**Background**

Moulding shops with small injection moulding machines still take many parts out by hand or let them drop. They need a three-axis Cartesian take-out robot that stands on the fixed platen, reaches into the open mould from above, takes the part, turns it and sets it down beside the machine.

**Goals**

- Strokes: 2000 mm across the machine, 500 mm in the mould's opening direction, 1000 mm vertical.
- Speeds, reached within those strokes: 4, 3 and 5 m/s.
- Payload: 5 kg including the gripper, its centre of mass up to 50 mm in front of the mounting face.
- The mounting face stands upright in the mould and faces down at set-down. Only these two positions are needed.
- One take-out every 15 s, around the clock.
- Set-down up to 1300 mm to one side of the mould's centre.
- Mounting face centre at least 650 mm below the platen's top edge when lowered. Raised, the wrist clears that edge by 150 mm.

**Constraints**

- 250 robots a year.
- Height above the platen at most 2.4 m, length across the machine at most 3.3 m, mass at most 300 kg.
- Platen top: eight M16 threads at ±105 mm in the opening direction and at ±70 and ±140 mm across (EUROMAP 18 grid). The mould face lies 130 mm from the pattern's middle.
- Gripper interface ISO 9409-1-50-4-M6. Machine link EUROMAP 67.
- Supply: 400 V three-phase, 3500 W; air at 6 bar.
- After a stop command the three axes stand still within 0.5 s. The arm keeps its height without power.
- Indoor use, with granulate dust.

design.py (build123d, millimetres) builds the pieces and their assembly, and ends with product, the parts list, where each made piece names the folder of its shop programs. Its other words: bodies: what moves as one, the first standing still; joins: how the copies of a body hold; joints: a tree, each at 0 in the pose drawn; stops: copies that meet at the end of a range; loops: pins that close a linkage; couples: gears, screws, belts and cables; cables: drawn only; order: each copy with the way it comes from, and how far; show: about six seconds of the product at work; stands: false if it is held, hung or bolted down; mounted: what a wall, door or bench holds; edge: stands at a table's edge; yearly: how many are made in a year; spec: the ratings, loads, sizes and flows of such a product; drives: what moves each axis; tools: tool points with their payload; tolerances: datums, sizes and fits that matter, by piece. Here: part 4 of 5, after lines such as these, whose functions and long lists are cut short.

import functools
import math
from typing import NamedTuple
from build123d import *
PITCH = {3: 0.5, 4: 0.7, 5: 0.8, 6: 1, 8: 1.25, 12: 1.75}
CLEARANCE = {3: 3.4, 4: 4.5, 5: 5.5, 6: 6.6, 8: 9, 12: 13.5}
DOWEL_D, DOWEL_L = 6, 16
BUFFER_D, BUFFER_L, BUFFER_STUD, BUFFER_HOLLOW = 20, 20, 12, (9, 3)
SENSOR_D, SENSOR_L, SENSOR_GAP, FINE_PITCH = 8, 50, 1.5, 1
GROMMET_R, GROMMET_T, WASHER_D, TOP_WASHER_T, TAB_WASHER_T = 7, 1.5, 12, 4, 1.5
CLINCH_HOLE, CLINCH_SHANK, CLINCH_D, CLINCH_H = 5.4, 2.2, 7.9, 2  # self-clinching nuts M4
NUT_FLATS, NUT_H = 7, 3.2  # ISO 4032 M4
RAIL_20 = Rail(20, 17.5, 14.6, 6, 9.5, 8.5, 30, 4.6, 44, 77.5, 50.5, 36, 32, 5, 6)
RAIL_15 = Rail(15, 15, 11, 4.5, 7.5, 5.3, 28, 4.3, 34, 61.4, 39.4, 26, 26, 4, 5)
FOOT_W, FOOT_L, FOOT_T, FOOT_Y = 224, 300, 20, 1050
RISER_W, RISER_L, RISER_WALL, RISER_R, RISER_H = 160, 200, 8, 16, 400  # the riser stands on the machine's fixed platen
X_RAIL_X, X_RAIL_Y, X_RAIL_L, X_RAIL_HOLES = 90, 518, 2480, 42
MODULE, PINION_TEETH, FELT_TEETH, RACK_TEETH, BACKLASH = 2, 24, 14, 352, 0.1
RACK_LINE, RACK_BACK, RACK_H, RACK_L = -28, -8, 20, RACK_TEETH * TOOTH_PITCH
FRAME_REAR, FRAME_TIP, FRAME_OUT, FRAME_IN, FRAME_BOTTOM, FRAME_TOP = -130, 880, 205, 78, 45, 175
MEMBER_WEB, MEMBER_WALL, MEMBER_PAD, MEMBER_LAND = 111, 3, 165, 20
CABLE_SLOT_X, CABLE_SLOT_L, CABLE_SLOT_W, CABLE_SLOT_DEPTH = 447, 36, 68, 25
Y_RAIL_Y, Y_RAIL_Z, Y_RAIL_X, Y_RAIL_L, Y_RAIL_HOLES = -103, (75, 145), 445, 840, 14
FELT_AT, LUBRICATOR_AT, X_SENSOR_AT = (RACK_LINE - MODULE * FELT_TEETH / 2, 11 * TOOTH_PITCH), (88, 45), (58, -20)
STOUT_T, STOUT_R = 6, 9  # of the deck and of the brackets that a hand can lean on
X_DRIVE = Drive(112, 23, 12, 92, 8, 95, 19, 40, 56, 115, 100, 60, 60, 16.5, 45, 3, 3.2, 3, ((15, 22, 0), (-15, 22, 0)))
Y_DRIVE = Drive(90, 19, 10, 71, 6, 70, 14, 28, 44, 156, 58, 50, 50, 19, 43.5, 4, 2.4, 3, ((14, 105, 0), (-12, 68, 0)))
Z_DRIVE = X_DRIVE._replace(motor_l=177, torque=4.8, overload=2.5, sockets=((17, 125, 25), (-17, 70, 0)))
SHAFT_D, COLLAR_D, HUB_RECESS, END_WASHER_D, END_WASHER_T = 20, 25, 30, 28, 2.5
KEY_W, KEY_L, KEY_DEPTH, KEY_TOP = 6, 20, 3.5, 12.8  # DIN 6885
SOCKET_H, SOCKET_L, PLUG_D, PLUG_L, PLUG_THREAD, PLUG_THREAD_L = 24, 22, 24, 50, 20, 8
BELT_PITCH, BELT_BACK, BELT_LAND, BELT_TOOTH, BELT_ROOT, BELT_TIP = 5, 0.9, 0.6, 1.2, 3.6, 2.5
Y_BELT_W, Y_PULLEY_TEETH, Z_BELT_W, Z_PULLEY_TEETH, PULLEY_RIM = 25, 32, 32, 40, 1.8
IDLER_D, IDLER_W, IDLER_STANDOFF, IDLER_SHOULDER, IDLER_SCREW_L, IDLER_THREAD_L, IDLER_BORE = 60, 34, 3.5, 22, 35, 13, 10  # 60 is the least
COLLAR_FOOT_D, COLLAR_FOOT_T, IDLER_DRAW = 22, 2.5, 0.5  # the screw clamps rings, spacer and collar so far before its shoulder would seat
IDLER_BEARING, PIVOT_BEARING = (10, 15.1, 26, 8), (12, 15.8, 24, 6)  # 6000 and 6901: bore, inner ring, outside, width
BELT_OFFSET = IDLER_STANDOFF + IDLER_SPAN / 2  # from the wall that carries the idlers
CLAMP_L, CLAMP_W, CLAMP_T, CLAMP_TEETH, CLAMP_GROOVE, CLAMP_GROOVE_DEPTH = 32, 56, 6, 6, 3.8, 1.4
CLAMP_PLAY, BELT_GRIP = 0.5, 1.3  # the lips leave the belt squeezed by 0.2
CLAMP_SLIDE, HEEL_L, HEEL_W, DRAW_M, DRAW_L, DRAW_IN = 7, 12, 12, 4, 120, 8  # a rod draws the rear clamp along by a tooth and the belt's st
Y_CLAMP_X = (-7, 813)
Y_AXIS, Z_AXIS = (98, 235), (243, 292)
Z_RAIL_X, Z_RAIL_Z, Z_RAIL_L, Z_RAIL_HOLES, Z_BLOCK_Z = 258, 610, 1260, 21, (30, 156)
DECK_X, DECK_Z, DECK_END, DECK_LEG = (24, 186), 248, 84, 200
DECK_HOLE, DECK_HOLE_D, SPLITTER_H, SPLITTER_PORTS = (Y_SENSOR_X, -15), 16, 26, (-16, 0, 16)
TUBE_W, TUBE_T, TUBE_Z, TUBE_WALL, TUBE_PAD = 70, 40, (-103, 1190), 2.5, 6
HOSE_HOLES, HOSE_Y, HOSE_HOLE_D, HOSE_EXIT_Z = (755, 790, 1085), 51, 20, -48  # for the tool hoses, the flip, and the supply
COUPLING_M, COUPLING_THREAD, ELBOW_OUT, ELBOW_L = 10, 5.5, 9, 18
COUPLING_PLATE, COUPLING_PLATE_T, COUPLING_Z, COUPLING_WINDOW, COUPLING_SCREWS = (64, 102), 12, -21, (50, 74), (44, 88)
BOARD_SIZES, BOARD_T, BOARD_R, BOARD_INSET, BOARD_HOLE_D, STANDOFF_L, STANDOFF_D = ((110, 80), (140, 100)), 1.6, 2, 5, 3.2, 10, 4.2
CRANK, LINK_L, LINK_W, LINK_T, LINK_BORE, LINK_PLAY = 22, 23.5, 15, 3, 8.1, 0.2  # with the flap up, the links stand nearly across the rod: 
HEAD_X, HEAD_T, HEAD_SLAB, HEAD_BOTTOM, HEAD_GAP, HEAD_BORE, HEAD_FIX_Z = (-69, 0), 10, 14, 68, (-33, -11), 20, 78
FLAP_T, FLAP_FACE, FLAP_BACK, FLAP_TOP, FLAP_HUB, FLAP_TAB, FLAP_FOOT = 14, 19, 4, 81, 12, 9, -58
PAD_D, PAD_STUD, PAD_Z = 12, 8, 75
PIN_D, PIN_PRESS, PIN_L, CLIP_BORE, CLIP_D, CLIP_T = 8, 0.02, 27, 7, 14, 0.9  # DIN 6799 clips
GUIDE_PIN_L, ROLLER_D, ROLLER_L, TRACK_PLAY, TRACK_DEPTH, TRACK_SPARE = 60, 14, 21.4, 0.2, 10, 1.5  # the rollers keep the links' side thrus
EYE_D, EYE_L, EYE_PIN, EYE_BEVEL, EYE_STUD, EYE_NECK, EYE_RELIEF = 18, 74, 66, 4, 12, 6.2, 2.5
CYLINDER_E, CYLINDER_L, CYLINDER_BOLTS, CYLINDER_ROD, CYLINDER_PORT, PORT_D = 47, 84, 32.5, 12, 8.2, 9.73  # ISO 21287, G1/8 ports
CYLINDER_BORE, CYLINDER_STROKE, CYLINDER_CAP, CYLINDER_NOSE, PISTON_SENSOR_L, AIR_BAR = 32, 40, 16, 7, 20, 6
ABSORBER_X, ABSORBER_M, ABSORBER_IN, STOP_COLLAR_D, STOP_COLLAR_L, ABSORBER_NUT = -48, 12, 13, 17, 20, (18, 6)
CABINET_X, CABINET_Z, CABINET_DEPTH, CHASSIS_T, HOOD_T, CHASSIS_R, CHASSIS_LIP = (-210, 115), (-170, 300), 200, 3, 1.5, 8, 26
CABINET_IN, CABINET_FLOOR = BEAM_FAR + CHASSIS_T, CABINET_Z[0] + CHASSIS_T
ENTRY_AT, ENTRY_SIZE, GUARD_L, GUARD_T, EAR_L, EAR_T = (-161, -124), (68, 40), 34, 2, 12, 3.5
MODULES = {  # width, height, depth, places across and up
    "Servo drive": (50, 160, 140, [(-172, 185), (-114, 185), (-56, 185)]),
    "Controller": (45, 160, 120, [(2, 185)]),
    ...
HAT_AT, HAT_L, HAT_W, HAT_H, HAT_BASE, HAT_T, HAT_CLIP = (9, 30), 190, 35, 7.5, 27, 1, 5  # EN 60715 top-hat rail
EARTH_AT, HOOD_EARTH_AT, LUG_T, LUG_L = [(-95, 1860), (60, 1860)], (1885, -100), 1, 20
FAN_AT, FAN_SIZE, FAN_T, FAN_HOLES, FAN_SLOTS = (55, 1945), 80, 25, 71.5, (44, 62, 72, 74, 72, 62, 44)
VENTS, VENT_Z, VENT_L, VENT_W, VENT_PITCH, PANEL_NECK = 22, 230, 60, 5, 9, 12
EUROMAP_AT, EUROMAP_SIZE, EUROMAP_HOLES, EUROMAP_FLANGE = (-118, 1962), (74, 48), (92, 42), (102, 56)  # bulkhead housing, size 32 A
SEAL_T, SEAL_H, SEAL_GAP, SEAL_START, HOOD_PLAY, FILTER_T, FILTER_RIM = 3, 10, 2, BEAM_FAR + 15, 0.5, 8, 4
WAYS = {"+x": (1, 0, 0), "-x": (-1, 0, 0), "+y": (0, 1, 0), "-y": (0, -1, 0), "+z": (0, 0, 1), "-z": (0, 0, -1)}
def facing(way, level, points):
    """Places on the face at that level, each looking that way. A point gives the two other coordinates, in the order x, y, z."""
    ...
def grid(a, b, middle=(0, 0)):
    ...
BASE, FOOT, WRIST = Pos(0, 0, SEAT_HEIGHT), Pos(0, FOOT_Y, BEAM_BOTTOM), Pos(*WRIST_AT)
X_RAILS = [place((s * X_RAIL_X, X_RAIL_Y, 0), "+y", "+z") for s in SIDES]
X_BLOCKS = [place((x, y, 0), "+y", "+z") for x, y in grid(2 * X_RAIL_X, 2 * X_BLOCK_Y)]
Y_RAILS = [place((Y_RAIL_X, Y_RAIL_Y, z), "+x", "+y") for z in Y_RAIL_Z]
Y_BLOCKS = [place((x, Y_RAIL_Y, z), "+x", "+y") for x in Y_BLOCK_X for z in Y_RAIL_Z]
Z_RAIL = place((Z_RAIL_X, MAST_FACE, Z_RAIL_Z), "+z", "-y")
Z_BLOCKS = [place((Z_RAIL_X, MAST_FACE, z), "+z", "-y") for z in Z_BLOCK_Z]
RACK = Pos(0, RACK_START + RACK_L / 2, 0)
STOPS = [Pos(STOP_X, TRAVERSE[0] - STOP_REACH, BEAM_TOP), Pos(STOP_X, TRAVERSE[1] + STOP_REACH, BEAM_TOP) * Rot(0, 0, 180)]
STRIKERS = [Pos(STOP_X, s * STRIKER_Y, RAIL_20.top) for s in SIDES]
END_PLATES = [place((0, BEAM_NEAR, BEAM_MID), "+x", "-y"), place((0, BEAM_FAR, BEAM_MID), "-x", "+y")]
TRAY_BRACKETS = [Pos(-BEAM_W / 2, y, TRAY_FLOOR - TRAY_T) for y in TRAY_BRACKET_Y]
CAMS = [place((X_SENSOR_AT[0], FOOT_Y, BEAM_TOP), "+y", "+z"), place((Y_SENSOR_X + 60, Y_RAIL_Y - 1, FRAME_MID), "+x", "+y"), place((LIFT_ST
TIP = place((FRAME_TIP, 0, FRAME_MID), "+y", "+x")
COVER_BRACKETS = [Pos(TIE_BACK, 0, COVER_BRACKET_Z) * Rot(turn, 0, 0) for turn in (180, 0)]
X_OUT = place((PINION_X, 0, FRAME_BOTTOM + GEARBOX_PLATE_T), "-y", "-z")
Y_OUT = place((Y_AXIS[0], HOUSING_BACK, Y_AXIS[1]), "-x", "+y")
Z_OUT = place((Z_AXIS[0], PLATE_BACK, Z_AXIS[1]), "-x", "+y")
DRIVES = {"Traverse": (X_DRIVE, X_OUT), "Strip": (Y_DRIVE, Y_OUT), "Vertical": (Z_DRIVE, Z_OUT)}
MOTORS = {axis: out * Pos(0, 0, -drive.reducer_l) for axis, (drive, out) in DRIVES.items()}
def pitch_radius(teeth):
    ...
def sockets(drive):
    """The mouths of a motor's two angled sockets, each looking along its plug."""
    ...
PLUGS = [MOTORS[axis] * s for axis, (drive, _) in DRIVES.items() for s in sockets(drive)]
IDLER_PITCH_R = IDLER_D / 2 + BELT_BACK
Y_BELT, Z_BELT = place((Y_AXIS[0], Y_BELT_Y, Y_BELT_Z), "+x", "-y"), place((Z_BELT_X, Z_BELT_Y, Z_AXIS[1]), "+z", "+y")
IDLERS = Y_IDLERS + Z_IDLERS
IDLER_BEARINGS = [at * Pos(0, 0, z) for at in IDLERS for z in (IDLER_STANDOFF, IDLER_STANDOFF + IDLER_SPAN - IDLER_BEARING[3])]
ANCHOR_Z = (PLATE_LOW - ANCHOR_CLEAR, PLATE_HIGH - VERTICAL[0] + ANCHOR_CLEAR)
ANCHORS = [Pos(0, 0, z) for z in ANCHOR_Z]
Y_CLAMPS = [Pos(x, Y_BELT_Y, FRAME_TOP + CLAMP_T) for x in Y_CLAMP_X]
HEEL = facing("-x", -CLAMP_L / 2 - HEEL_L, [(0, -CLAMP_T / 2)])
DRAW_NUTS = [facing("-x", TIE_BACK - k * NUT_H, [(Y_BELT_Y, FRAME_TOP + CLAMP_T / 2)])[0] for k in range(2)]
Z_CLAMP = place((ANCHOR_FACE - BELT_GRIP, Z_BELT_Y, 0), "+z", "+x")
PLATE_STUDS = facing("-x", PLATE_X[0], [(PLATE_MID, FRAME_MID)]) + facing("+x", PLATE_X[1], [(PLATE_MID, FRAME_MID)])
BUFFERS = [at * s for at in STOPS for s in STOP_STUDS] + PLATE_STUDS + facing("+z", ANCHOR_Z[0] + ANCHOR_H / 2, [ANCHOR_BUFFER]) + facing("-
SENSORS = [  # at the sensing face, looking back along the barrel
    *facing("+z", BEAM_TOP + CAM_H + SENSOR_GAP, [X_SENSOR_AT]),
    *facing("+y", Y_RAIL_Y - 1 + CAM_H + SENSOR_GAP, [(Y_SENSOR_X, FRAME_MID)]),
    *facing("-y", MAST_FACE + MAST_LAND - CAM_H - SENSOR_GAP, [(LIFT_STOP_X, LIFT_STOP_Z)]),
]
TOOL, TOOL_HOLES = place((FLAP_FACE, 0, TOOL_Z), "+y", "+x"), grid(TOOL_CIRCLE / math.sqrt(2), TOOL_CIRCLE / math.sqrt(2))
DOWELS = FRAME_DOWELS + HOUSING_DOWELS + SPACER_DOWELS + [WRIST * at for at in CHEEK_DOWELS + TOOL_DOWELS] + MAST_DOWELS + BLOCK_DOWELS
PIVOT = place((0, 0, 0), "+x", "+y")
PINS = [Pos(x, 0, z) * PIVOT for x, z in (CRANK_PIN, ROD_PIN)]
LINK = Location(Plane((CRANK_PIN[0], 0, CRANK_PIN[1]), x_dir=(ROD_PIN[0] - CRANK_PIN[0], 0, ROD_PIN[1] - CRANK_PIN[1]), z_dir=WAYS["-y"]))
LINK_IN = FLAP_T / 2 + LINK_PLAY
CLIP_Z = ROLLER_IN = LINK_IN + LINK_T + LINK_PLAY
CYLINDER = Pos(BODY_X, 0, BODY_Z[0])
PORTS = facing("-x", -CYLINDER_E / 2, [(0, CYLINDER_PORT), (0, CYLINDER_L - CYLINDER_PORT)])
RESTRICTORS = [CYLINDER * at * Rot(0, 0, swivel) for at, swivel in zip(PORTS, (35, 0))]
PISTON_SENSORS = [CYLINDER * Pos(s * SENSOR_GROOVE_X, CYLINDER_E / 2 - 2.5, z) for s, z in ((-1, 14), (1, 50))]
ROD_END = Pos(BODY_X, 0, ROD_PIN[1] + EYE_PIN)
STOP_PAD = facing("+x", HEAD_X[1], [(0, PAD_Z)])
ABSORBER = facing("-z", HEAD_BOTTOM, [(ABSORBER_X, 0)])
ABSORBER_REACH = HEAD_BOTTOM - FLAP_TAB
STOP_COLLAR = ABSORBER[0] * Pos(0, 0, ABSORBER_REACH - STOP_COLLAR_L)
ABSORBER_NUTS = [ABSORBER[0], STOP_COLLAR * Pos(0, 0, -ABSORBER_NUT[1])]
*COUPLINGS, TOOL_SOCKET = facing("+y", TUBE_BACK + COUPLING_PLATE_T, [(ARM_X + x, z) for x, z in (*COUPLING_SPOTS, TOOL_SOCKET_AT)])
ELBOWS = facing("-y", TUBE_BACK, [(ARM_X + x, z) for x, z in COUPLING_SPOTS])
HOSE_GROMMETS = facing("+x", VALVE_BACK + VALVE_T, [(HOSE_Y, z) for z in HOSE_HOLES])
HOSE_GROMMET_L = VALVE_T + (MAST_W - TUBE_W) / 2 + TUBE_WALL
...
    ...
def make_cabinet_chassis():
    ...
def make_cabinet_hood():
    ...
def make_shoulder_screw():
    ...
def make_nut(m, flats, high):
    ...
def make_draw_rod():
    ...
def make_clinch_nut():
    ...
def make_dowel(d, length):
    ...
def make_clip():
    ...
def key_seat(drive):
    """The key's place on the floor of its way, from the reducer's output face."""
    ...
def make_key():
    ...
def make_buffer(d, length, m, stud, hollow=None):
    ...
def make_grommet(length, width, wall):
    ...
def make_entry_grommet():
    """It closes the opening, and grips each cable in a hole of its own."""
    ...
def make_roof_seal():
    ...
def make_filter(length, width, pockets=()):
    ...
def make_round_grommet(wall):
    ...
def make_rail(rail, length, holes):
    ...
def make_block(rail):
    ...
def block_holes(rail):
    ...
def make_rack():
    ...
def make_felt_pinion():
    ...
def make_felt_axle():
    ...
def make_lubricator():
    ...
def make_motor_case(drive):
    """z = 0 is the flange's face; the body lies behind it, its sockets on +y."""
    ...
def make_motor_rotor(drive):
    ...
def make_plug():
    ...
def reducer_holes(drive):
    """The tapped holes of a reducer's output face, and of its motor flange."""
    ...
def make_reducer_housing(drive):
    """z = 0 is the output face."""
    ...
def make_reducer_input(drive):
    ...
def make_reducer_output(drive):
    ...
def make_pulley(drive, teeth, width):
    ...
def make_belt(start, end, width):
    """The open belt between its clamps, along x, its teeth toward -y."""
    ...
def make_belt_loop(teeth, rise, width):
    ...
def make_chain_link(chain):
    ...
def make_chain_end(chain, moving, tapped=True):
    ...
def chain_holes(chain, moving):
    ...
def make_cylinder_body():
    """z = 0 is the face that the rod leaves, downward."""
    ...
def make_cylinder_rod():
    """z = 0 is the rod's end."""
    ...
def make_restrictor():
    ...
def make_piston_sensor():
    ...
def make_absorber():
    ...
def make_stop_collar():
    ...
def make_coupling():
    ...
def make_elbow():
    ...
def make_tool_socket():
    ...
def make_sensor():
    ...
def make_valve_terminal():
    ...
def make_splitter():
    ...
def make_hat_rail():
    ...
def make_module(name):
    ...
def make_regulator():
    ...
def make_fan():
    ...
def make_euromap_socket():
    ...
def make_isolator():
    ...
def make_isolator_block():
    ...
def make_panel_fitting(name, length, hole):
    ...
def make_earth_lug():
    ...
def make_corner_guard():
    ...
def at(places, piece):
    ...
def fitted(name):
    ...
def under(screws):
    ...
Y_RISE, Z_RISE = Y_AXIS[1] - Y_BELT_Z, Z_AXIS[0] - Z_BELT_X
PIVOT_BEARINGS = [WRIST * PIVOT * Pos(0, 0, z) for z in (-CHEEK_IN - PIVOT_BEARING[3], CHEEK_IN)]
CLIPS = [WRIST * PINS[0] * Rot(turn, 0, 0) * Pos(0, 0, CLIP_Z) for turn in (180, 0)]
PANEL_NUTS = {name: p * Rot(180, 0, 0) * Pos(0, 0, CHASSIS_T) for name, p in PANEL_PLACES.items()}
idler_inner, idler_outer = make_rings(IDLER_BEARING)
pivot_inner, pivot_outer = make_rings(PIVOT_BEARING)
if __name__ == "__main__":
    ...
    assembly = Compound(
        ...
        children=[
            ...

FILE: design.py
            *at(END_PLATES, make_end_plate()),  # End plate
            BASE * FOOT * make_foot_plate(),  # Foot plate-1
            BASE * FOOT * Pos(0, 0, -FOOT_T) * make_riser_flange(),  # Riser flange-1
            BASE * FOOT * Pos(0, 0, -2 * FOOT_T - RISER_H) * make_platen_flange(),  # Platen flange-1
            BASE * FOOT * Pos(0, 0, -2 * FOOT_T) * make_riser(),  # Riser-1
            *at(X_RAILS, make_rail(RAIL_20, X_RAIL_L, X_RAIL_HOLES)),  # Traverse rail
            BASE * RACK * make_rack(),  # Rack-1
            *at(STOPS, make_stop_block()),  # Stop block
            *at(BUFFERS, make_buffer(BUFFER_D, BUFFER_L, 6, BUFFER_STUD, BUFFER_HOLLOW)),  # Buffer
            *at(CAMS, make_reference_cam()),  # Reference cam
            *at(TRAY_BRACKETS, make_tray_bracket()),  # Tray bracket
            BASE * make_near_tray(),  # Near tray-1
            BASE * make_far_tray(),  # Far tray-1
            BASE * END_PLATES[0] * make_beam_cap(),  # Beam cap-1
            BASE * make_cabinet_chassis(),  # Cabinet chassis-1
            BASE * make_cabinet_hood(),  # Cabinet hood-1
            *at(GUARDS, make_corner_guard()),  # Corner guard
            *at(MODULE_PLACES["Servo drive"], make_module("Servo drive")),  # Servo drive
            *at(MODULE_PLACES["Controller"], make_module("Controller")),  # Controller
            *at(MODULE_PLACES["Power supply"], make_module("Power supply")),  # Power supply
            *at(MODULE_PLACES["Braking resistor"], make_module("Braking resistor")),  # Braking resistor
            *at(MODULE_PLACES["Mains filter"], make_module("Mains filter")),  # Mains filter
            *at(MODULE_PLACES["Safety relay"], make_module("Safety relay")),  # Safety relay
            *at(MODULE_PLACES["Contactor"], make_module("Contactor")),  # Contactor
            *at(MODULE_PLACES["Circuit breaker"], make_module("Circuit breaker")),  # Circuit breaker
            BASE * BOARDS[1] * make_interface_board(),  # Interface board-1
            *at(STANDOFFS[0] + STANDOFFS[1], sleeve(STANDOFF_D, 3, STANDOFF_L)),  # Standoff
            BASE * Pos(*FAN_AT, CABINET_FLOOR) * make_fan(),  # Fan-1
            *at(facing("-z", CABINET_Z[0], [EUROMAP_AT]), make_euromap_socket()),  # Machine socket
            BASE * PANEL_PLACES["Isolator"] * make_isolator(),  # Isolator handle-1
            BASE * PANEL_NUTS["Isolator"] * make_isolator_block(),  # Isolator block-1
            BASE * PANEL_PLACES["Pendant socket"] * make_panel_fitting("Pendant socket", 18, 12),  # Pendant socket-1
            BASE * PANEL_PLACES["Mains gland"] * make_panel_fitting("Mains gland", 24, 11),  # Mains gland-1
            *at([PANEL_NUTS["Pendant socket"], PANEL_NUTS["Mains gland"]], make_nut(20, 24, 5)),  # Panel nut
            *at(EARTH_LUGS, make_earth_lug()),  # Earth lug
            BASE * EARTH_LUGS[2] * Pos(0, 0, LUG_T) * make_nut(4, NUT_FLATS, NUT_H),  # Earth nut-1
            BASE * HAT_RAIL * make_hat_rail(),  # Top-hat rail-1
            *at(sum(CLINCH_NUTS.values(), []), make_clinch_nut()),  # Clinch nut
            BASE * ENTRY * make_entry_grommet(),  # Entry grommet-1
            BASE * make_roof_seal(),  # Roof seal-1
            BASE * VENT_FILTER * make_filter(VENTS * VENT_PITCH + 6, VENT_L + 10),  # Vent filter-1
            BASE * FAN_FILTER * make_filter(FAN_SIZE - FILTER_RIM, FAN_SIZE - FILTER_RIM, grid(FAN_HOLES, FAN_HOLES)),  # Fan filter-1
            BASE * REGULATOR * make_regulator(),  # Filter regulator-1
            *at(X_BLOCKS, make_block(RAIL_20)),  # Traverse block
            BASE * make_traverse_plate(),  # Traverse plate-1
            *at(STRIKERS, make_striker()),  # Striker
            BASE * make_gearbox_plate(),  # Gearbox plate-1
            BASE * X_OUT * Pos(0, 0, X_DRIVE.collar) * make_pinion(),  # Pinion-1
            BASE * Pos(*FELT_AT) * make_felt_pinion(),  # Felt pinion-1
            BASE * Pos(*FELT_AT) * make_felt_axle(),  # Felt axle-1
            BASE * Pos(*LUBRICATOR_AT, FRAME_BOTTOM) * make_lubricator(),  # Lubricator-1
            BASE * make_rail_member(),  # Rail member-1
            BASE * make_cable_member(),  # Cable member-1

            BASE * CABLE_SLOT * make_grommet(CABLE_SLOT_L, CABLE_SLOT_W, MEMBER_WALL),  # Slot grommet-1
            BASE * make_tip_tie(),  # Tip tie-1
            BASE * make_rear_tie(),  # Rear tie-1
            BASE * make_chain_shelf(),  # Chain shelf-1
            *at(Y_RAILS, make_rail(RAIL_15, Y_RAIL_L, Y_RAIL_HOLES)),  # Strip rail
            BASE * make_strip_stop(),  # Strip stop-1
            BASE * Y_CLAMPS[0] * make_tension_clamp(),  # Tension clamp-1
            BASE * Y_CLAMPS[0] * HEEL[0] * make_draw_rod(),  # Draw rod-1
            *at(DRAW_NUTS, make_nut(DRAW_M, NUT_FLATS, NUT_H)),  # Draw nut
            BASE * Y_CLAMPS[1] * make_strip_clamp(),  # Strip clamp-1
            *at([p * Z_CLAMP for p in ANCHORS], make_vertical_clamp()),  # Vertical clamp
            *at([p * Pos(0, 0, BELT_GRIP + CLAMP_T) for p in Y_CLAMPS], make_belt_pad()),  # Belt pad
            BASE * Y_BELT * make_belt(*(x - Y_AXIS[0] for x in Y_CLAMP_X), Y_BELT_W),  # Strip belt-1
            BASE * Y_BELT * make_belt_loop(Y_PULLEY_TEETH, Y_RISE, Y_BELT_W),  # Strip belt loop-1
            *at(COVER_BRACKETS, make_cover_bracket()),  # Cover bracket
            BASE * make_near_cover(),  # Near cover-1
            BASE * make_far_cover(),  # Far cover-1
            BASE * TIP * make_tip_cap(),  # Tip cap-1
            *at(under(SCREWS["Top cover screw"]), sleeve(WASHER_D, 5.3, TOP_WASHER_T)),  # Cover washer
            *at(under(SCREWS["Tab screw"]), sleeve(WASHER_D, 4.3, TAB_WASHER_T)),  # Tab washer
            BASE * MOTORS["Traverse"] * make_motor_case(X_DRIVE),  # Traverse motor-1
            BASE * MOTORS["Traverse"] * make_motor_rotor(X_DRIVE),  # Traverse rotor-1
            BASE * MOTORS["Strip"] * make_motor_case(Y_DRIVE),  # Strip motor-1
            BASE * MOTORS["Strip"] * make_motor_rotor(Y_DRIVE),  # Strip rotor-1
            BASE * MOTORS["Vertical"] * make_motor_case(Z_DRIVE),  # Vertical motor-1
            BASE * MOTORS["Vertical"] * make_motor_rotor(Z_DRIVE),  # Vertical rotor-1
            *at(PLUGS, make_plug()),  # Motor plug
            *at([X_OUT, Z_OUT], make_reducer_housing(X_DRIVE)),  # Large reducer
            *at([X_OUT, Z_OUT], make_reducer_input(X_DRIVE)),  # Large reducer input
            *at([X_OUT, Z_OUT], make_reducer_output(X_DRIVE)),  # Large reducer output
            BASE * Y_OUT * make_reducer_housing(Y_DRIVE),  # Small reducer-1
            BASE * Y_OUT * make_reducer_input(Y_DRIVE),  # Small reducer input-1
            BASE * Y_OUT * make_reducer_output(Y_DRIVE),  # Small reducer output-1
            *at([out * key_seat(drive) for drive, out in DRIVES.values()], make_key()),  # Key
            *at([under(SCREWS[f"{axis} shaft screw"])[0] for axis in DRIVES], sleeve(END_WASHER_D, CLEARANCE[6], END_WASHER_T)),  # End washer
            BASE * Y_OUT * Pos(0, 0, Y_DRIVE.collar) * make_pulley(Y_DRIVE, Y_PULLEY_TEETH, Y_BELT_W),  # Strip pulley-1
            BASE * Z_OUT * Pos(0, 0, Z_DRIVE.collar) * make_pulley(Z_DRIVE, Z_PULLEY_TEETH, Z_BELT_W),  # Vertical pulley-1
            *at(Y_BLOCKS, make_block(RAIL_15)),  # Strip block
            *at(Z_BLOCKS, make_block(RAIL_20)),  # Vertical block
            BASE * make_strip_plate(),  # Strip plate-1
            BASE * make_drive_housing(),  # Drive housing-1
            BASE * make_guide_spacer(),  # Guide spacer-1
            BASE * make_lift_stop(),  # Lift stop-1
            *at([p * Pos(0, 0, BELT_OFFSET) for p in IDLERS], make_idler()),  # Idler
            *at(IDLER_BEARINGS, idler_inner),  # Idler inner ring
            *at(IDLER_BEARINGS, idler_outer),  # Idler outer ring
            *at([p * Pos(0, 0, IDLER_STANDOFF + IDLER_BEARING[3]) for p in IDLERS], make_idler_spacer()),  # Idler spacer
            *at(IDLERS, make_idler_collar()),  # Idler collar
            *at([p * Pos(0, 0, IDLER_DRAW) for p in IDLERS], make_shoulder_screw()),  # Idler screw
            *at(SENSORS, make_sensor()),  # Reference sensor
            *at(LOCK_NUTS, make_nut(SENSOR_D, 13, 4)),  # Lock nut
            *at([p * Pos(0, 0, -DOWEL_L / 2) for p in DOWELS], make_dowel(DOWEL_D, DOWEL_L)),  # Dowel
            BASE * make_deck(),  # Deck-1
            BASE * Pos(*DECK_HOLE, DECK_Z) * make_grommet(DECK_HOLE_D, DECK_HOLE_D, STOUT_T),  # Deck grommet-1
            BASE * SPLITTER * make_splitter(),  # Sensor splitter-1
            BASE * make_chain_post(),  # Chain post-1
            BASE * make_chain_hanger(),  # Chain hanger-1
            BASE * make_chain_guide(),  # Chain guide-1
            BASE * make_chain_trough(),  # Chain trough-1
            BASE * make_mast(),  # Mast-1
            BASE * Z_RAIL * make_rail(RAIL_20, Z_RAIL_L, Z_RAIL_HOLES),  # Vertical rail-1
            BASE * make_arm_tube(),  # Arm tube-1
            *at(ANCHORS, make_belt_anchor()),  # Belt anchor
            BASE * Z_BELT * make_belt(*(z - Z_AXIS[1] for z in ANCHOR_Z), Z_BELT_W),  # Vertical belt-1
            BASE * Z_BELT * make_belt_loop(Z_PULLEY_TEETH, Z_RISE, Z_BELT_W),  # Vertical belt loop-1
            BASE * make_mast_cap(),  # Mast cap-1
            BASE * make_valve_plate(),  # Valve plate-1
            BASE * TERMINAL * make_valve_terminal(),  # Valve terminal-1
            BASE * BOARDS[0] * make_valve_board(),  # Valve board-1
            BASE * make_arm_cover(),  # Arm cover-1
            *at(COUPLINGS, make_coupling()),  # Tool coupling
            *at(ELBOWS, make_elbow()),  # Hose elbow
            BASE * TOOL_SOCKET * make_tool_socket(),  # Tool socket-1
            BASE * make_coupling_plate(),  # Coupling plate-1
            *at(HOSE_GROMMETS, make_round_grommet(HOSE_GROMMET_L)),  # Hose grommet
            *at(HOSE_EXIT, make_round_grommet(TUBE_WALL)),  # Exit grommet
            BASE * WRIST * make_wrist_flange(),  # Wrist flange-1
            BASE * WRIST * make_wrist_body(),  # Wrist body-1
            BASE * WRIST * make_wrist_head(),  # Wrist head-1
            BASE * WRIST * make_near_cheek(),  # Near cheek-1
            BASE * WRIST * make_far_cheek(),  # Far cheek-1
            BASE * WRIST * make_flap(),  # Flap-1
            BASE * WRIST * TOOL * make_tool_plate(),  # Tool plate-1
            BASE * WRIST * PIVOT * make_pivot_shaft(),  # Pivot shaft-1
            *at(PIVOT_BEARINGS, pivot_inner),  # Pivot inner ring
            *at(PIVOT_BEARINGS, pivot_outer),  # Pivot outer ring
            *at([WRIST * LINK * Pos(0, 0, z) for z in (LINK_IN, -LINK_IN - LINK_T)], make_link()),  # Link
            BASE * WRIST * PINS[0] * make_link_pin(),  # Link pin-1
            BASE * WRIST * PINS[1] * Pos(0, 0, -GUIDE_PIN_L / 2) * make_dowel(PIN_D, GUIDE_PIN_L),  # Guide pin-1
            *at([WRIST * PINS[1] * Rot(turn, 0, 0) * Pos(0, 0, ROLLER_IN) for turn in (180, 0)], make_guide_roller()),  # Guide roller
            *at(CLIPS, make_clip()),  # Clip
            BASE * WRIST * ROD_END * make_rod_eye(),  # Rod eye-1
            BASE * WRIST * CYLINDER * make_cylinder_body(),  # Cylinder-1
            BASE * WRIST * ROD_END * make_cylinder_rod(),  # Piston rod-1
            *at([WRIST * p for p in RESTRICTORS], make_restrictor()),  # Restrictor
            *at([WRIST * p for p in PISTON_SENSORS], make_piston_sensor()),  # Piston sensor
            BASE * WRIST * STOP_PAD[0] * make_buffer(PAD_D, FLAP_BACK - HEAD_X[1], 5, PAD_STUD),  # Stop pad-1
            BASE * WRIST * ABSORBER[0] * make_absorber(),  # Shock absorber-1
            BASE * WRIST * STOP_COLLAR * make_stop_collar(),  # Stop collar-1
            *at([WRIST * p for p in ABSORBER_NUTS], make_nut(ABSORBER_M, *ABSORBER_NUT)),  # Absorber nut
            *at(X_CHAIN.places()[:-1], make_chain_link(X_CHAIN)),  # Traverse chain link
            BASE * X_CHAIN.at * make_chain_end(X_CHAIN, False),  # Traverse chain foot-1
            BASE * X_CHAIN.places()[-1] * make_chain_end(X_CHAIN, True),  # Traverse chain head-1
            *at(Y_CHAIN.places()[:-1], make_chain_link(Y_CHAIN)),  # Strip chain link
            BASE * Y_CHAIN.at * make_chain_end(Y_CHAIN, False, tapped=False),  # Strip chain foot-1
            BASE * Y_CHAIN.places()[-1] * make_chain_end(Y_CHAIN, True),  # Strip chain head-1
            *at(Z_CHAIN.places()[:-1], make_chain_link(Z_CHAIN)),  # Vertical chain link
            BASE * Z_CHAIN.at * make_chain_end(Z_CHAIN, False),  # Vertical chain foot-1
            BASE * Z_CHAIN.places()[-1] * make_chain_end(Z_CHAIN, True),  # Vertical chain head-1
            *fitted("Traverse rail screw"),  # Traverse rail screw
            *fitted("Rack screw"),  # Rack screw
            *fitted("Riser screw"),  # Riser screw
            *fitted("Stop screw"),  # Stop screw
            *fitted("Traverse cam screw"),  # Traverse cam screw
            *fitted("Tray bracket screw"),  # Tray bracket screw
            *fitted("Tray screw"),  # Tray screw
            *fitted("Tray chain screw"),  # Tray chain screw
            *fitted("Beam cap screw"),  # Beam cap screw
            *fitted("Cabinet screw"),  # Cabinet screw
            *fitted("Module screw"),  # Module screw
            *fitted("Hat rail screw"),  # Hat rail screw
            *fitted("Regulator screw"),  # Regulator screw
            *fitted("Fan screw"),  # Fan screw
            *fitted("Socket screw"),  # Socket screw
            *fitted("Earth screw"),  # Earth screw
            *fitted("Hood earth screw"),  # Hood earth screw
            *fitted("Interface board screw"),  # Interface board screw
            *fitted("Hood screw"),  # Hood screw
            *fitted("Traverse block screw"),  # Traverse block screw
            *fitted("Striker screw"),  # Striker screw
            *fitted("Member screw"),  # Member screw
            *fitted("Gearbox plate screw"),  # Gearbox plate screw
            *fitted("Traverse reducer screw"),  # Traverse reducer screw
            *fitted("Strip reducer screw"),  # Strip reducer screw
            *fitted("Vertical reducer screw"),  # Vertical reducer screw
            *fitted("Traverse motor screw"),  # Traverse motor screw
            *fitted("Strip motor screw"),  # Strip motor screw
            *fitted("Vertical motor screw"),  # Vertical motor screw
            *fitted("Traverse hub screw"),  # Traverse hub screw
            *fitted("Strip hub screw"),  # Strip hub screw
            *fitted("Vertical hub screw"),  # Vertical hub screw
            *fitted("Traverse shaft screw"),  # Traverse shaft screw
            *fitted("Strip shaft screw"),  # Strip shaft screw
            *fitted("Vertical shaft screw"),  # Vertical shaft screw
            *fitted("Strip rail screw"),  # Strip rail screw
            *fitted("Strip cam screw"),  # Strip cam screw
            *fitted("Strip stop screw"),  # Strip stop screw
            *fitted("Tip tie screw"),  # Tip tie screw
            *fitted("Rear tie screw"),  # Rear tie screw
            *fitted("Shelf screw"),  # Shelf screw
            *fitted("Shelf chain screw"),  # Shelf chain screw
            *fitted("Member chain screw"),  # Member chain screw
            *fitted("Cover bracket screw"),  # Cover bracket screw
            *fitted("Rear cover screw"),  # Rear cover screw
            *fitted("Top cover screw"),  # Top cover screw
            *fitted("Tab screw"),  # Tab screw
            *fitted("Blanking screw"),  # Blanking screw
            *fitted("Strip clamp screw"),  # Strip clamp screw
            *fitted("Strip block screw"),  # Strip block screw
            *fitted("Vertical block screw"),  # Vertical block screw
            *fitted("Housing screw"),  # Housing screw
            *fitted("Lift stop screw"),  # Lift stop screw
            *fitted("Deck screw"),  # Deck screw
            *fitted("Post screw"),  # Post screw
            *fitted("Hanger screw"),  # Hanger screw
            *fitted("Hanger chain screw"),  # Hanger chain screw
            *fitted("Guide screw"),  # Guide screw
            *fitted("Trough screw"),  # Trough screw
            *fitted("Guide chain screw"),  # Guide chain screw
            *fitted("Splitter screw"),  # Splitter screw
            *fitted("Vertical rail screw"),  # Vertical rail screw
            *fitted("Vertical cam screw"),  # Vertical cam screw
            *fitted("Tube screw"),  # Tube screw
            *fitted("Tube chain screw"),  # Tube chain screw
            *fitted("Anchor screw"),  # Anchor screw
            *fitted("Vertical clamp screw"),  # Vertical clamp screw
            *fitted("Mast cap screw"),  # Mast cap screw
            *fitted("Tension screw"),  # Tension screw
            *fitted("Valve plate screw"),  # Valve plate screw
            *fitted("Terminal screw"),  # Terminal screw
            *fitted("Valve board screw"),  # Valve board screw
            *fitted("Arm cover screw"),  # Arm cover screw
            *fitted("Spigot screw"),  # Spigot screw
            *fitted("Front spigot screw"),  # Front spigot screw
            *fitted("Coupling plate screw"),  # Coupling plate screw
            *fitted("Flange screw"),  # Flange screw
            *fitted("Head screw"),  # Head screw
            *fitted("Cylinder screw"),  # Cylinder screw
            *fitted("Cheek screw"),  # Cheek screw
            *fitted("Tool plate screw"),  # Tool plate screw
        ]
    )


# ---------------------------------------------------------------- pieces
STEEL, SHEET, PLATE, EXTRUSION, FOLDED = "mild steel S235", "steel DC01", "aluminium 6061-T6", "aluminium 6063-T6", "aluminium 5052-H32"
GREY, BLACK, BLUE, ANODISED, BLACK_ANODISED = "#c9cdc9 paint", "#1b1c1e paint", "#1488d4", "aluminium", "#1d1e20 anodised aluminium"
MADE = {
    (STEEL, GREY): ["Beam", "End plate", "Foot plate", "Riser", "Riser flange", "Platen flange"],
    (STEEL, BLACK): ["Tray bracket"],
    (STEEL, "blackened steel"): ["Stop block", "Striker", "Reference cam"],
    (SHEET, BLACK): ["Near tray", "Far tray", "Chain shelf", "Chain hanger"],
    (FOLDED, BLACK): ["Chain guide", "Deck", "Cover bracket"],
    (SHEET, "#3a3f45 paint"): ["Cabinet chassis"],
    (SHEET, GREY): ["Cabinet hood"],
    ("ABS", f"{BLUE} plastic"): ["Beam cap", "Tip cap", "Near cover", "Far cover"],
    (EXTRUSION, "#d6d9d6 paint"): ["Rail member", "Cable member", "Mast", "Arm tube"],
    (EXTRUSION, ANODISED): ["Wrist body"],
    (EXTRUSION, BLACK_ANODISED): ["Chain trough"],
    (PLATE, BLACK_ANODISED): ["Traverse plate", "Gearbox plate", "Strip plate", "Drive housing", "Guide spacer", "Lift stop", "Strip stop", "Tip tie", "Rear tie", "Belt anchor", "Strip clamp", "Vertical clamp"],
    (PLATE, ANODISED): ["Belt pad", "Tension clamp", "Coupling plate", "Mast cap", "Chain post", "Idler", "Wrist flange", "Wrist head", "Near cheek", "Far cheek", "Flap", "Tool plate"],
    (FOLDED, "#d6d9d6 paint"): ["Valve plate"],
    (FOLDED, f"{BLUE} paint"): ["Arm cover"],
    ("case-hardening steel 16MnCr5", "steel"): ["Pinion"],
    ("stainless steel 303", "stainless steel"): ["Idler spacer", "Idler collar", "Rod eye"],
    ("stainless steel 420", "ground steel"): ["Pivot shaft", "Link pin"],
    ("phosphor bronze", "bronze"): ["Link", "Guide roller"],
    ("FR4", "green plastic"): ["Valve board", "Interface board"],
}


def bought(name, material, finish, grams, *threads, **more):
    return {"bought": name, "material": material, "finish": finish, "grams": grams, **({"threads": sum(threads, [])} if threads else {}), **more}


def female(places, d, depth, pitch=None):
    return [{"male": False, "d": d, "pitch": pitch or PITCH[d], "from": p.position, "to": (p * Pos(0, 0, -depth)).position} for p in places]


def male(d, start, end, pitch=None, places=(Location(),)):
    return [{"male": True, "d": d, "pitch": pitch or PITCH[d], "from": (p * Pos(0, 0, start)).position, "to": (p * Pos(0, 0, end)).position} for p in places]


def top(z):
    return [Pos(0, 0, z)]


def guide(axis, rail, length, rating, grams_per_mm, block_grams):
    name = f"profile rail and carriage {rail.size}, standard, {length} long, {rating} kN"
    return {
        f"{axis} rail": bought(name, "bearing steel", "ground steel", round(grams_per_mm * length)),
        f"{axis} block": bought(name, "bearing steel", "ground steel", block_grams, female(block_holes(rail), rail.thread, rail.deep)),
    }


def motor(axis, watts, grams, brake=""):
    drive = DRIVES[axis][0]
    name = f"AC servo motor {watts} W, 400 V, {drive.torque} N m, 6000 rpm, absolute encoder{brake}"
    return {
        f"{axis} motor": bought(name, "aluminium", BLACK, round(0.8 * grams), male(PLUG_THREAD, 0, PLUG_THREAD_L, FINE_PITCH, sockets(drive))),
        f"{axis} rotor": bought(name, "steel", "steel", round(0.2 * grams)),
    }


def reducer(size, drive, grams):
    name, (front, back) = f"planetary reducer {drive.ratio}:1, low backlash, 50 N m, keyed {SHAFT_D} mm shaft, {drive.square} mm motor flange", reducer_holes(drive)
    return {
        f"{size} reducer": bought(name, "aluminium", "aluminium", round(0.6 * grams), female(front, 6, 14), female(back, drive.bolt, 16)),
        f"{size} reducer input": bought(name, "steel", "steel", round(0.1 * grams), female([p * Pos(0, 0, -1) for p in under(hub_screw(drive))], 5, 8)),
        f"{size} reducer output": bought(name, "steel", "steel", round(0.3 * grams), female(top(drive.end), 6, 16)),
    }


def belt(axis, width, length, teeth, rise, finish):
    wrap = (math.pi - 2) * (pitch_radius(teeth) + IDLER_PITCH_R) + 2 * (rise - IDLER_PITCH_R)
    cut = BELT_PITCH * (math.ceil((length + wrap) / BELT_PITCH) + CLAMP_TEETH)
    name = f"open timing belt AT5, {width} wide, {cut} long, polyurethane with steel cords"
    return {f"{axis} belt": bought(name, "TPU", finish, round(0.0034 * width * length), flexible=True), f"{axis} belt loop": bought(name, "TPU", finish, round(0.7 * width), flexible=True)}


def chain_pieces(axis, grams):
    chain = CHAINS[axis]
    name, finish = f"cable chain {chain.height} x {chain.width}, pitch {chain.pitch}", "#1a1b1d plastic"
    inserts = lambda moving: [] if axis == "Strip" and not moving else [female(chain_holes(chain, moving), chain.m, chain.foot)]
    return {
        f"{axis} chain link": bought(f"{name}, link that bends {chain.stop:g} degrees", "PA6-GF30", finish, grams),
        f"{axis} chain foot": bought(f"{name}, fixed end bracket with strain relief", "PA6-GF30", finish, grams, *inserts(False)),
        f"{axis} chain head": bought(f"{name}, {'locking ' * chain.locked}moving end bracket with strain relief", "PA6-GF30", finish, grams, *inserts(True)),
    }


BRIGHT_SCREWS = ("Traverse rail screw", "Strip rail screw", "Vertical rail screw", "Rack screw", "Tray screw", "Strip clamp screw", "Blanking screw", "Hood screw", "Hood earth screw", "Earth screw", "Spigot screw", "Front spigot screw")
SCREW_LOCKS = {  # other screws with a short grip get thread lock, which would crack ABS and PC, and insulate an earth
    **dict.fromkeys(("Beam cap screw", "Rear cover screw", "Tab screw", "Module screw"), ", nylon patch"),
    **dict.fromkeys(("Earth screw", "Hood earth screw"), ""),
}
CYLINDER_NAME = f"compact air cylinder {CYLINDER_BORE} x {CYLINDER_STROKE}, inside thread M8, magnetic piston"
ISOLATOR_NAME = "main isolator switch 400 V 16 A, 3-pole, lockable"
PIECES = {
    **{name: {"folder": name.lower().replace(" ", "_"), "material": material, "finish": finish} for (material, finish), names in MADE.items() for name in names},
    **{name: {"bought": f"{s.kind} M{s.m}x{s.length}" + SCREW_LOCKS.get(name, ", thread lock" * (s.thick - s.sink < s.m)), "finish": "zinc steel" if name in BRIGHT_SCREWS else "blackened steel"} for name, s in SCREWS.items()},
    **guide("Traverse", RAIL_20, X_RAIL_L, 17.8, 2.21, 300),
    **guide("Strip", RAIL_15, Y_RAIL_L, 11.4, 1.45, 180),
    **guide("Vertical", RAIL_20, Z_RAIL_L, 17.8, 2.21, 300),
    **motor("Traverse", 1000, 4200),
    **motor("Strip", 750, 3400),
    **motor("Vertical", 1500, 6400, ", 24 V 12 W spring-applied brake 8 N m"),
    **reducer("Large", X_DRIVE, 2700),
    **reducer("Small", Y_DRIVE, 1300),
    **belt("Strip", Y_BELT_W, Y_CLAMP_X[1] - Y_CLAMP_X[0], Y_PULLEY_TEETH, Y_RISE, "#17181a rubber"),
    **belt("Vertical", Z_BELT_W, ANCHOR_Z[1] - ANCHOR_Z[0], Z_PULLEY_TEETH, Z_RISE, "#e4e6d8 rubber"),
    **chain_pieces("Traverse", 130),
    **chain_pieces("Strip", 38),
    **chain_pieces("Vertical", 14),
    "Rack": bought(f"gear rack module {MODULE}, {RACK_H} x {RACK_H + MODULE}, {RACK_TEETH} teeth, hardened and ground", "steel C45 hardened", "ground steel", 6760),
    "Felt pinion": bought(f"felt lubricating pinion module {MODULE}, {FELT_TEETH} teeth, with axle", "felt", "#c8b78c felt", 4),
    "Felt axle": bought(f"felt lubricating pinion module {MODULE}, {FELT_TEETH} teeth, with axle", "steel", "zinc steel", 32, male(8, RAIL_20.top, FRAME_BOTTOM)),
    "Lubricator": bought("single-point lubricator 60 ml, one year", "PA6", "#d9d4c2 plastic", 110, male(8, 0, -10)),
    "Buffer": bought(f"rubber buffer {BUFFER_D} x {BUFFER_L}, stud M6 x {BUFFER_STUD}", "rubber NR", "black rubber", 14, male(6, 0, -BUFFER_STUD)),
    "Stop pad": bought("stop screw M5 with polyurethane pad, thread lock", "steel", "blackened steel", 4, male(5, 0, -PAD_STUD)),
    "Shock absorber": bought(f"miniature shock absorber M{ABSORBER_M} x 1, 10 mm stroke, 8 J", "steel", "blackened steel", 42, male(ABSORBER_M, ABSORBER_REACH - 6, -ABSORBER_IN, FINE_PITCH)),
    "Stop collar": bought(f"stop collar M{ABSORBER_M} x 1 for a shock absorber, hardened", "steel", "blackened steel", 16, female(top(STOP_COLLAR_L), ABSORBER_M, STOP_COLLAR_L, FINE_PITCH)),
    "Absorber nut": {"bought": f"ISO4035 M{ABSORBER_M}x1"},
    "Guide pin": bought(f"hardened dowel pin {PIN_D} m6 x {GUIDE_PIN_L}, ISO 8734", "bearing steel hardened", "ground steel", 24),
    "Strip pulley": bought(f"timing pulley AT5, {Y_PULLEY_TEETH} teeth, {Y_BELT_W} mm belt, bore {SHAFT_D} with keyway", "aluminium", "aluminium", 125),
    "Vertical pulley": bought(f"timing pulley AT5, {Z_PULLEY_TEETH} teeth, {Z_BELT_W} mm belt, bore {SHAFT_D} with keyway", "aluminium", "aluminium", 260),
    "Key": bought(f"parallel key DIN6885 A {KEY_W} x {KEY_W} x {KEY_L}, steel C45", "steel C45", "steel", 5),
    "End washer": bought(f"shaft end washer {END_WASHER_D} x {END_WASHER_T} for M6", "steel", "blackened steel", 11),
    "Idler screw": bought(f"shoulder screw {IDLER_BORE} x {IDLER_SCREW_L}, M8, ISO 7379, 12.9, thread lock", "alloy steel 12.9", "blackened steel", 36, male(8, 0, -IDLER_THREAD_L)),
    "Idler inner ring": {"bought": "BEARING 6000"},
    "Idler outer ring": {"bought": "BEARING 6000"},
    "Pivot inner ring": {"bought": "BEARING 6901"},
    "Pivot outer ring": {"bought": "BEARING 6901"},
    "Dowel": {"bought": f"ISO2338 {DOWEL_D}x{DOWEL_L}"},
    "Clip": {"bought": f"DIN6799 {CLIP_BORE}"},
    "Lock nut": {"bought": "ISO4035 M8x1"},
    "Standoff": {"bought": f"STANDOFF M3x{STANDOFF_L}"},
    "Cover washer": bought(f"rubber washer {WASHER_D} x 5.3 x {TOP_WASHER_T}", "rubber EPDM", "black rubber", 0.5),
    "Tab washer": bought(f"rubber washer {WASHER_D} x 4.3 x {TAB_WASHER_T}", "rubber EPDM", "black rubber", 0.2),
    "Slot grommet": bought(f"edge grommet {CABLE_SLOT_L} x {CABLE_SLOT_W}", "rubber EPDM", "black rubber", 3),
    "Entry grommet": bought(f"split entry grommet {ENTRY_SIZE[0]} x {ENTRY_SIZE[1]}, IP54, with a sealing, gripping hole for each of nine cables", "rubber EPDM", "black rubber", 40),
    "Roof seal": bought(f"self-adhesive foam strip {SEAL_H} x {SEAL_T}, closed-cell EPDM", "foam", "black rubber", 3),
    "Vent filter": bought("outlet filter with a G3 mat that pulls out, self-adhesive frame", "PA6", "black plastic", 35),
    "Fan filter": bought(f"filter for an {FAN_SIZE} mm fan with a G3 mat that pulls out, self-adhesive frame", "PA6", "black plastic", 25),
    "Deck grommet": bought(f"edge grommet {DECK_HOLE_D} x {DECK_HOLE_D}", "rubber EPDM", "black rubber", 1),
    "Hose grommet": bought(f"sleeve grommet for a {HOSE_HOLE_D} hole, {HOSE_GROMMET_L:g} long", "rubber EPDM", "black rubber", 1.5),
    "Exit grommet": bought(f"grommet for a {HOSE_HOLE_D} hole", "rubber EPDM", "black rubber", 1),
    "Corner guard": bought(f"case corner {GUARD_L}, self-adhesive", "PA6", "black plastic", 4),
    "Motor plug": bought("circular servo plug, keyed, 630 V 14 A, threaded coupling", "zinc", "nickel", 70, female([Pos(0, 0, PLUG_THREAD_L)], PLUG_THREAD, PLUG_THREAD_L, FINE_PITCH)),
    "Reference sensor": bought("inductive proximity sensor M8 x 1, 24 V PNP, 2 mm", "stainless steel", "nickel", 15, male(SENSOR_D, 0, SENSOR_L, FINE_PITCH)),
    "Sensor splitter": bought("sensor splitter box, three M8 ports, 24 V", "PA6", "#26282b plastic", 45),
    "Cylinder": bought(CYLINDER_NAME, "aluminium", "aluminium", 340, female(PORTS, PORT_D, 7, 0.907)),
    "Piston rod": bought(CYLINDER_NAME, "stainless steel", "stainless steel", 65, female([Rot(180, 0, 0)], 8, EYE_STUD + 2)),
    "Restrictor": bought("one-way flow restrictor G1/8, elbow for 6 mm tube", "brass", "nickel", 22, male(PORT_D, 0, -6, 0.907)),
    "Piston sensor": bought("magnetic piston sensor 24 V PNP, on its spring clip for a 5 mm groove", "PA6", "black plastic", 3),
    "Tool coupling": bought("quick coupling M10 x 1, with sealing ring", "brass", "blackened steel", 26, male(COUPLING_M, 0, -COUPLING_THREAD, FINE_PITCH)),
    "Hose elbow": bought("swivel push-in elbow M10 x 1 for 6 mm tube, with sealing ring", "brass", "nickel", 12, male(COUPLING_M, 0, -COUPLING_THREAD, FINE_PITCH)),
    "Tool socket": bought("keyed M8 sensor socket, 4 contacts, 24 V, panel thread M10 x 1", "brass", "nickel", 10, male(COUPLING_M, 0, -2 * COUPLING_THREAD, FINE_PITCH)),
    "Valve terminal": bought("valve terminal 24 V 7 W: one 5/3 closed-centre valve on a supply of its own, four vacuum and pressure circuits with venturis and PNP vacuum switches", "aluminium", "#9aa0a4 plastic", 900),
    "Filter regulator": bought("filter regulator G1/4, 10 bar, with gauge and a lockable shut-off valve that exhausts", "aluminium", "#7d8388 paint", 380),
    "Servo drive": bought("servo drive 400 V 1.5 kW, 4 A rated, 10 A peak, quick-stop input, safe torque off, DC-link terminals, brake chopper, shorts the motor when unpowered", "aluminium", "#33373b plastic", 1400),
    "Controller": bought("motion controller 24 V 15 W with field bus and 32 inputs and outputs", "PC", "#33373b plastic", 650),
    "Power supply": bought("power supply 400 V to 24 V 10 A, 240 W", "aluminium", "aluminium", 1000),
    "Braking resistor": bought("braking resistor 100 ohm 300 W, 6 kW peak, with thermal switch", "aluminium", "aluminium", 750),
    "Mains filter": bought("mains filter 3 x 400 V 10 A, with spring clip for a top-hat rail", "steel", "zinc steel", 450),
    "Safety relay": bought("two-channel safety relay 24 V for emergency stop and guard, two instant contacts and three delayed by 0.5 s, with spring clip for a top-hat rail", "PA6", "#e3c01c plastic", 340),
    "Contactor": bought("contactor 400 V 9 A, coil 24 V, with spring clip for a top-hat rail", "PA6", "#8d9296 plastic", 480),
    "Circuit breaker": bought("circuit breaker 3-pole 400 V 10 A, with spring clip for a top-hat rail", "PA6", "#d8d9d6 plastic", 300),
    "Fan": bought("axial fan 80 x 80 x 25, 24 V 2.4 W, 64 m3/h", "PBT-GF30", "black plastic", 74),
    "Machine socket": bought("EUROMAP 67 socket, two inserts of 25 contacts in a bulkhead housing of size 32 A", "aluminium", "#8d9296 paint", 220),
    "Isolator handle": bought(ISOLATOR_NAME, "PA6", "#c0281e plastic", 40, male(22, 0, -PANEL_NECK, 1.5)),
    "Isolator block": bought(ISOLATOR_NAME, "PA6", "#8d9296 plastic", 110, female(top(PANEL_NECK), 22, PANEL_NECK, 1.5)),
    "Pendant socket": bought("circular panel socket M20 x 1.5, 17 contacts, for the pendant and its stop button", "zinc", "nickel", 35, male(20, 0, -PANEL_NECK, 1.5)),
    "Mains gland": bought("mains cord gland with clamp, M20 x 1.5, for 10 mm cable", "PA6", "#8d9296 plastic", 12, male(20, 0, -PANEL_NECK, 1.5)),
    "Panel nut": bought("lock nut M20 x 1.5", "brass", "nickel", 8, female(top(5), 20, 5, 1.5)),
    "Earth lug": bought("ring terminal M4, 2.5 mm2, toothed like a lock washer", "copper", "tin", 2),
    "Earth nut": {"bought": "ISO4032 M4"},
    "Draw nut": {"bought": f"ISO4032 M{DRAW_M}"},
    "Draw rod": bought(f"threaded rod M{DRAW_M} x {DRAW_L}, DIN 976, 8.8, thread lock", "steel", "zinc steel", 11, male(DRAW_M, DRAW_L - DRAW_IN, -DRAW_IN)),
    "Top-hat rail": bought(f"top-hat rail {HAT_W} x {HAT_H}, EN 60715, {HAT_L} long", "steel", "zinc steel", 65),
    "Clinch nut": bought("self-clinching nut M4, hardened, for sheet from 2.3 mm", "steel", "zinc steel", 0.8, female(top(CLINCH_H), 4, CLINCH_H + CLINCH_SHANK)),
}
PIECES["Coupling plate"]["threads"] = female([*COUPLINGS, TOOL_SOCKET], COUPLING_M, COUPLING_PLATE_T, FINE_PITCH)
PIECES["Wrist head"]["threads"] = female(ABSORBER, ABSORBER_M, ABSORBER_IN + 3, FINE_PITCH)


# ---------------------------------------------------------------- order of assembly
def copies(name, *numbers):
    """These copies of a piece; a number stands for itself, a range for all in it."""
    return [f"{name}-{k}" for n in numbers or (1,) for k in (n if isinstance(n, range) else (n,))]


def every(name, count):
    return copies(name, range(1, count + 1))


def put(names, way=None, travel=0):
    step = {"put": [name if name[0] == "@" or name[-1].isdigit() else f"{name}-1" for name in ([names] if isinstance(names, str) else names)]}
    return [step | {"from": WAYS.get(way, way), "travel": travel} if way else step]


def along(names, places, travel):
    """Copies that go in along their own axes: one step for each direction."""
    ways = {}
    for name, p in zip(names, places):
        ways.setdefault(tuple(round(v, 4) + 0 for v in Plane(p).z_dir), []).append(name)
    return [step for way, group in ways.items() for step in put(group, way, travel)]


def drive_in(*names, only=None):
    steps = []
    for name in names:
        s = SCREWS[name]
        chosen = only or range(len(s.faces))
        steps += along([f"{name}-{k + 1}" for k in chosen], [s.faces[k] for k in chosen], s.length + s.sink + 2)
    return steps


def group(name, steps, way, travel):
    return [{"group": name, "steps": steps}, *put(f"@{name}", way, travel)]


def threaded(*names):
    return [{"put": [name], "in_place": "threaded"} for name in names]


def clip_on(*numbers):
    return [{"put": [name], "in_place": "opened"} for name in copies("Clip", *numbers)]


def lay_chain(axis):
    return threaded(*every(f"{axis} chain link", CHAINS[axis].links), f"{axis} chain head-1")


def reducer_parts(size, k):
    return [f"{size} reducer{part}-{k}" for part in ("", " input", " output")]

def hub_steps(axis, k, hub, key_way, way):
    return put(f"Key-{k}", key_way, 8) + put(hub, way, 45) + put(f"End washer-{k}", way, 15) + drive_in(f"{axis} shaft screw")


def motor_steps(axis, k, way):
    return put([f"{axis} motor", f"{axis} rotor"], way, 50) + drive_in(f"{axis} motor screw", f"{axis} hub screw") + along(copies("Motor plug", 2 * k - 1, 2 * k), PLUGS[2 * k - 2 : 2 * k], 10)


def idler_steps(k):
    rings = lambda n: [f"Idler inner ring-{n}", f"Idler outer ring-{n}"]
    inside = put(f"Idler-{k}") + put(rings(2 * k - 1), "-y", 12) + put(f"Idler spacer-{k}", "+y", 30) + put(rings(2 * k), "+y", 12)
    return group(f"idler {k}", inside + put(f"Idler screw-{k}", "+y", 52) + put(f"Idler collar-{k}", "-y", 20), "+y", 60)


def clinch(sheet):
    first = 1 + sum(map(len, list(CLINCH_NUTS.values())[: list(CLINCH_NUTS).index(sheet)]))
    return along(copies("Clinch nut", range(first, first + len(CLINCH_NUTS[sheet]))), CLINCH_NUTS[sheet], 6)


def cheek_steps(k, name, way, inward):
    rings = [f"Pivot inner ring-{k}", f"Pivot outer ring-{k}"]
    return group(name, put(name) + put(rings, inward, 8), way, 20)


BEAM_STEPS = [
    *put("Beam"), *along(every("End plate", 2), END_PLATES, 12), *put("Foot plate", "-z", 10),
    *group("riser", put("Riser") + put("Riser flange-1", "+z", 10) + put("Platen flange", "-z", 10), "-z", 10), *drive_in("Riser screw"),
    *put(every("Traverse rail", 2), "+z", 30), *drive_in("Traverse rail screw"), *put("Rack", "+z", 30), *drive_in("Rack screw"),
    *put("Reference cam-1", "+z", 15), *drive_in("Traverse cam screw"),
    *put(every("Tray bracket", len(TRAY_BRACKETS)), "-x", 20), *drive_in("Tray bracket screw"), *put(["Near tray", "Far tray"], "-x", 200), *drive_in("Tray screw"),
]  # fmt: skip
FRAME_STEPS = [
    *put("Traverse plate"), *put(copies("Dowel", range(13, 21)), "-z", 12), *put(every("Traverse block", 4), "-z", 30), *drive_in("Traverse block screw"), *put(every("Striker", 2), "-z", 30), *drive_in("Striker screw"),
    *put(["Felt axle", "Felt pinion"], "-z", 20), *put(copies("Dowel", 1, 2), "+z", 12),
    *group("rail member", [*put("Rail member"), *put(every("Strip rail", 2), "+y", 20), *drive_in("Strip rail screw"), *put("Reference cam-2", "+y", 15), *put("Strip stop", "+y", 15), *drive_in("Strip cam screw", "Strip stop screw", "Blanking screw")], "+z", 20),
    *put("Cable member", "+z", 20), *drive_in("Member screw"), *put("Slot grommet", "+z", 8), *put("Rear tie", "-x", 15), *drive_in("Rear tie screw"),
]  # fmt: skip
X_DRIVE_STEPS = [
    *group("traverse drive", [*put("Gearbox plate"), *put(reducer_parts("Large", 1), "+z", 50), *drive_in("Traverse reducer screw"), *hub_steps("Traverse", 1, "Pinion", "-y", "-z")], "+z", 180),
    *drive_in("Gearbox plate screw"), *motor_steps("Traverse", 1, "+z"), *put(["Lubricator", "Reference sensor-1"], "+z", 40), *put("Lock nut-1", "+z", 20),
]  # fmt: skip
STOP_STEPS = [*put(every("Stop block", 2), "+z", 30), *drive_in("Stop screw"), *along(every("Buffer", 4), BUFFERS, 15)]
CARRIAGE_STEPS = [
    *put("Strip plate"), *put(every("Strip block", 4), "-y", 20), *drive_in("Strip block screw"), *put(copies("Dowel", 5, 6), "+y", 12), *put("Guide spacer", "+y", 20),
    *put(every("Vertical block", 2), "+y", 20), *drive_in("Vertical block screw"), *along(copies("Buffer", 5, 6), PLATE_STUDS, 15),
    *put(reducer_parts("Large", 2), "-y", 50), *drive_in("Vertical reducer screw"), *hub_steps("Vertical", 3, "Vertical pulley", "-x", "+y"), *idler_steps(3), *idler_steps(4),
    *put("Lift stop", "+y", 20), *drive_in("Lift stop screw"), *put("Reference sensor-3", "+y", 40), *put("Lock nut-3", "+y", 20), *put("Reference sensor-2", "+y", 40), *put("Lock nut-2", "+y", 20),
    *put(copies("Dowel", 3, 4), "-y", 12),
    *group("strip drive", [*put("Drive housing"), *put(reducer_parts("Small", 1), "-y", 50), *drive_in("Strip reducer screw"), *hub_steps("Strip", 2, "Strip pulley", "-x", "+y"), *idler_steps(1), *idler_steps(2)], "-y", 20),
    *drive_in("Housing screw"), *motor_steps("Strip", 2, "-y"), *motor_steps("Vertical", 3, "-y"),
    *group("deck", [*put("Deck"), *put("Chain post", "+z", 15), *drive_in("Post screw"), *put("Chain hanger", "+y", 15), *drive_in("Hanger screw"), *put(["Chain guide", "Sensor splitter", "Deck grommet"], "+z", 15), *drive_in("Guide screw", "Splitter screw")], "+y", 20),
    *drive_in("Deck screw"), *put("Chain trough", "+x", 20), *drive_in("Trough screw"), *put("Vertical chain foot", "+x", 20), *drive_in("Guide chain screw"),
]  # fmt: skip
Y_BELT_STEPS = [
    *put("Tip tie", "+x", 15), *drive_in("Tip tie screw"), *put(["Strip clamp", "Tension clamp"], "+z", 10), *put("Draw rod", "-x", DRAW_L), *put("Draw nut-1", "-x", 15), *put("Draw nut-2", "-x", 15),
    *threaded("Strip belt-1"), *put(every("Belt pad", 2), "+z", 10), *drive_in("Strip clamp screw"),
    *put("Chain shelf", "-x", 15), *drive_in("Shelf screw"), *put("Strip chain foot", "+z", 20), *drive_in("Member chain screw"),
]  # fmt: skip
ARM_STEPS = [
    *put("Mast"), *put("Vertical rail", "-y", 20), *put("Reference cam-3", "-y", 15), *drive_in("Vertical rail screw", "Vertical cam screw"), *group("tube", put("Arm tube") + clinch("Arm tube-1"), "+y", 15), *drive_in("Tube screw"),
    *put("Belt anchor-2", "-y", 15), *drive_in("Anchor screw", only=(2, 3)), *put("Buffer-8", "-z", 15), *put("Mast cap", "+z", 15), *drive_in("Mast cap screw", "Tension screw"),
    *group("valve plate", [*put("Valve plate"), *clinch("Valve plate-1"), *put(every("Standoff", 4), "-x", 12), *put(["Valve terminal", "Valve board"], "+x", 90), *drive_in("Terminal screw", "Valve board screw")], "+x", 15), *drive_in("Valve plate screw"),
    *put(every("Hose grommet", 3), "+x", 15),
]  # fmt: skip
WRIST_STEPS = [
    *put("Wrist head"), *group("cylinder", [*put(["Cylinder", "Piston rod"]), *put("Rod eye", "-z", 15), *put(every("Piston sensor", 2), "+z", 75)], "+z", 125), *drive_in("Cylinder screw"),
    *put("Wrist body", "+z", 100), *drive_in("Head screw"), *put(every("Restrictor", 2), "-x", 20), *put("Wrist flange", "+z", 15), *drive_in("Flange screw"),
    *put("Dowel-7", "-y", 12), *put("Dowel-8", "+y", 12), *put("Stop pad", "+x", 10), *put("Guide pin", "-y", 45),
    *put("Shock absorber", "-z", 15), *put("Absorber nut-1", "-z", 62), *put("Absorber nut-2", "-z", 30), *put("Stop collar", "-z", 22),
    *group("flap", [*put("Flap"), *put(["Pivot shaft", "Link pin-1"], "-y", 45), *put(copies("Dowel", 9, 10), "+x", 25), *put("Tool plate", "+x", 15), *drive_in("Tool plate screw")], "+x", 80),
    *put("Link-1", "-y", 25), *put("Link-2", "+y", 25), *clip_on(1, 2), *put("Guide roller-1", "-y", 25), *put("Guide roller-2", "+y", 25),
    *cheek_steps(1, "Near cheek", "-y", "+y"), *cheek_steps(2, "Far cheek", "+y", "-y"), *drive_in("Cheek screw"),
]  # fmt: skip
ARM_END_STEPS = [
    *put(copies("Dowel", 11, 12), "-y", 12), *group("lower anchor", put("Belt anchor-1") + put("Buffer-7", "+z", 15), "-y", 12), *drive_in("Anchor screw", only=(0, 1)), *threaded("Vertical belt-1"), *put(every("Vertical clamp", 2), "-x", 10), *drive_in("Vertical clamp screw"),
    *group("couplings", [*put("Coupling plate"), *put([*every("Tool coupling", 4), "Tool socket"], "+y", 15), *put(every("Hose elbow", 4), "-y", 10)], "+y", 20), *drive_in("Coupling plate screw"),
    *put("Exit grommet", "-x", 6), *group("wrist", WRIST_STEPS, "-z", 40), *drive_in("Spigot screw", "Front spigot screw"),
]  # fmt: skip
CABINET_STEPS = [
    *put("Cabinet chassis"), *clinch("Cabinet chassis-1"), *put("Top-hat rail", "+y", 200), *drive_in("Hat rail screw"),
    *put(copies("Standoff", range(5, 9)), "-y", 12), *put(["Interface board", "Entry grommet"], "+y", 200), *drive_in("Interface board screw"),
    *put("Filter regulator", "-y", 15), *drive_in("Regulator screw"), *put(["Fan", *every("Earth lug", 2)], "+z", 15), *drive_in("Fan screw", "Earth screw"),
    *put(["Machine socket", "Isolator handle", "Pendant socket", "Mains gland"], "-z", 30), *drive_in("Socket screw"), *put(["Isolator block", *every("Panel nut", 2)], "+z", 100),
    *put([c for name, spec in MODULES.items() for c in every(name, len(spec[3]))], "+y", 200), *drive_in("Module screw"),
]  # fmt: skip
HOOD_STEPS = [*put("Cabinet hood"), *drive_in("Hood earth screw"), *put("Earth lug-3", "-x", 8), *put("Earth nut", "-x", 8), *put(["Roof seal"], "+z", 15), *put("Vent filter", "-y", 15)]
COVER_STEPS = [
    *put(every("Cover bracket", 2), "-x", 15), *drive_in("Cover bracket screw"), *put(every("Cover washer", 2), "+z", 8), *put("Near cover", "-y", 240), *put("Far cover", "+y", 240), *drive_in("Rear cover screw", "Top cover screw"),
    *along(every("Tab washer", 4), SCREWS["Tab screw"].faces, 8), *put("Tip cap", "+x", 100), *drive_in("Tab screw"),
]  # fmt: skip
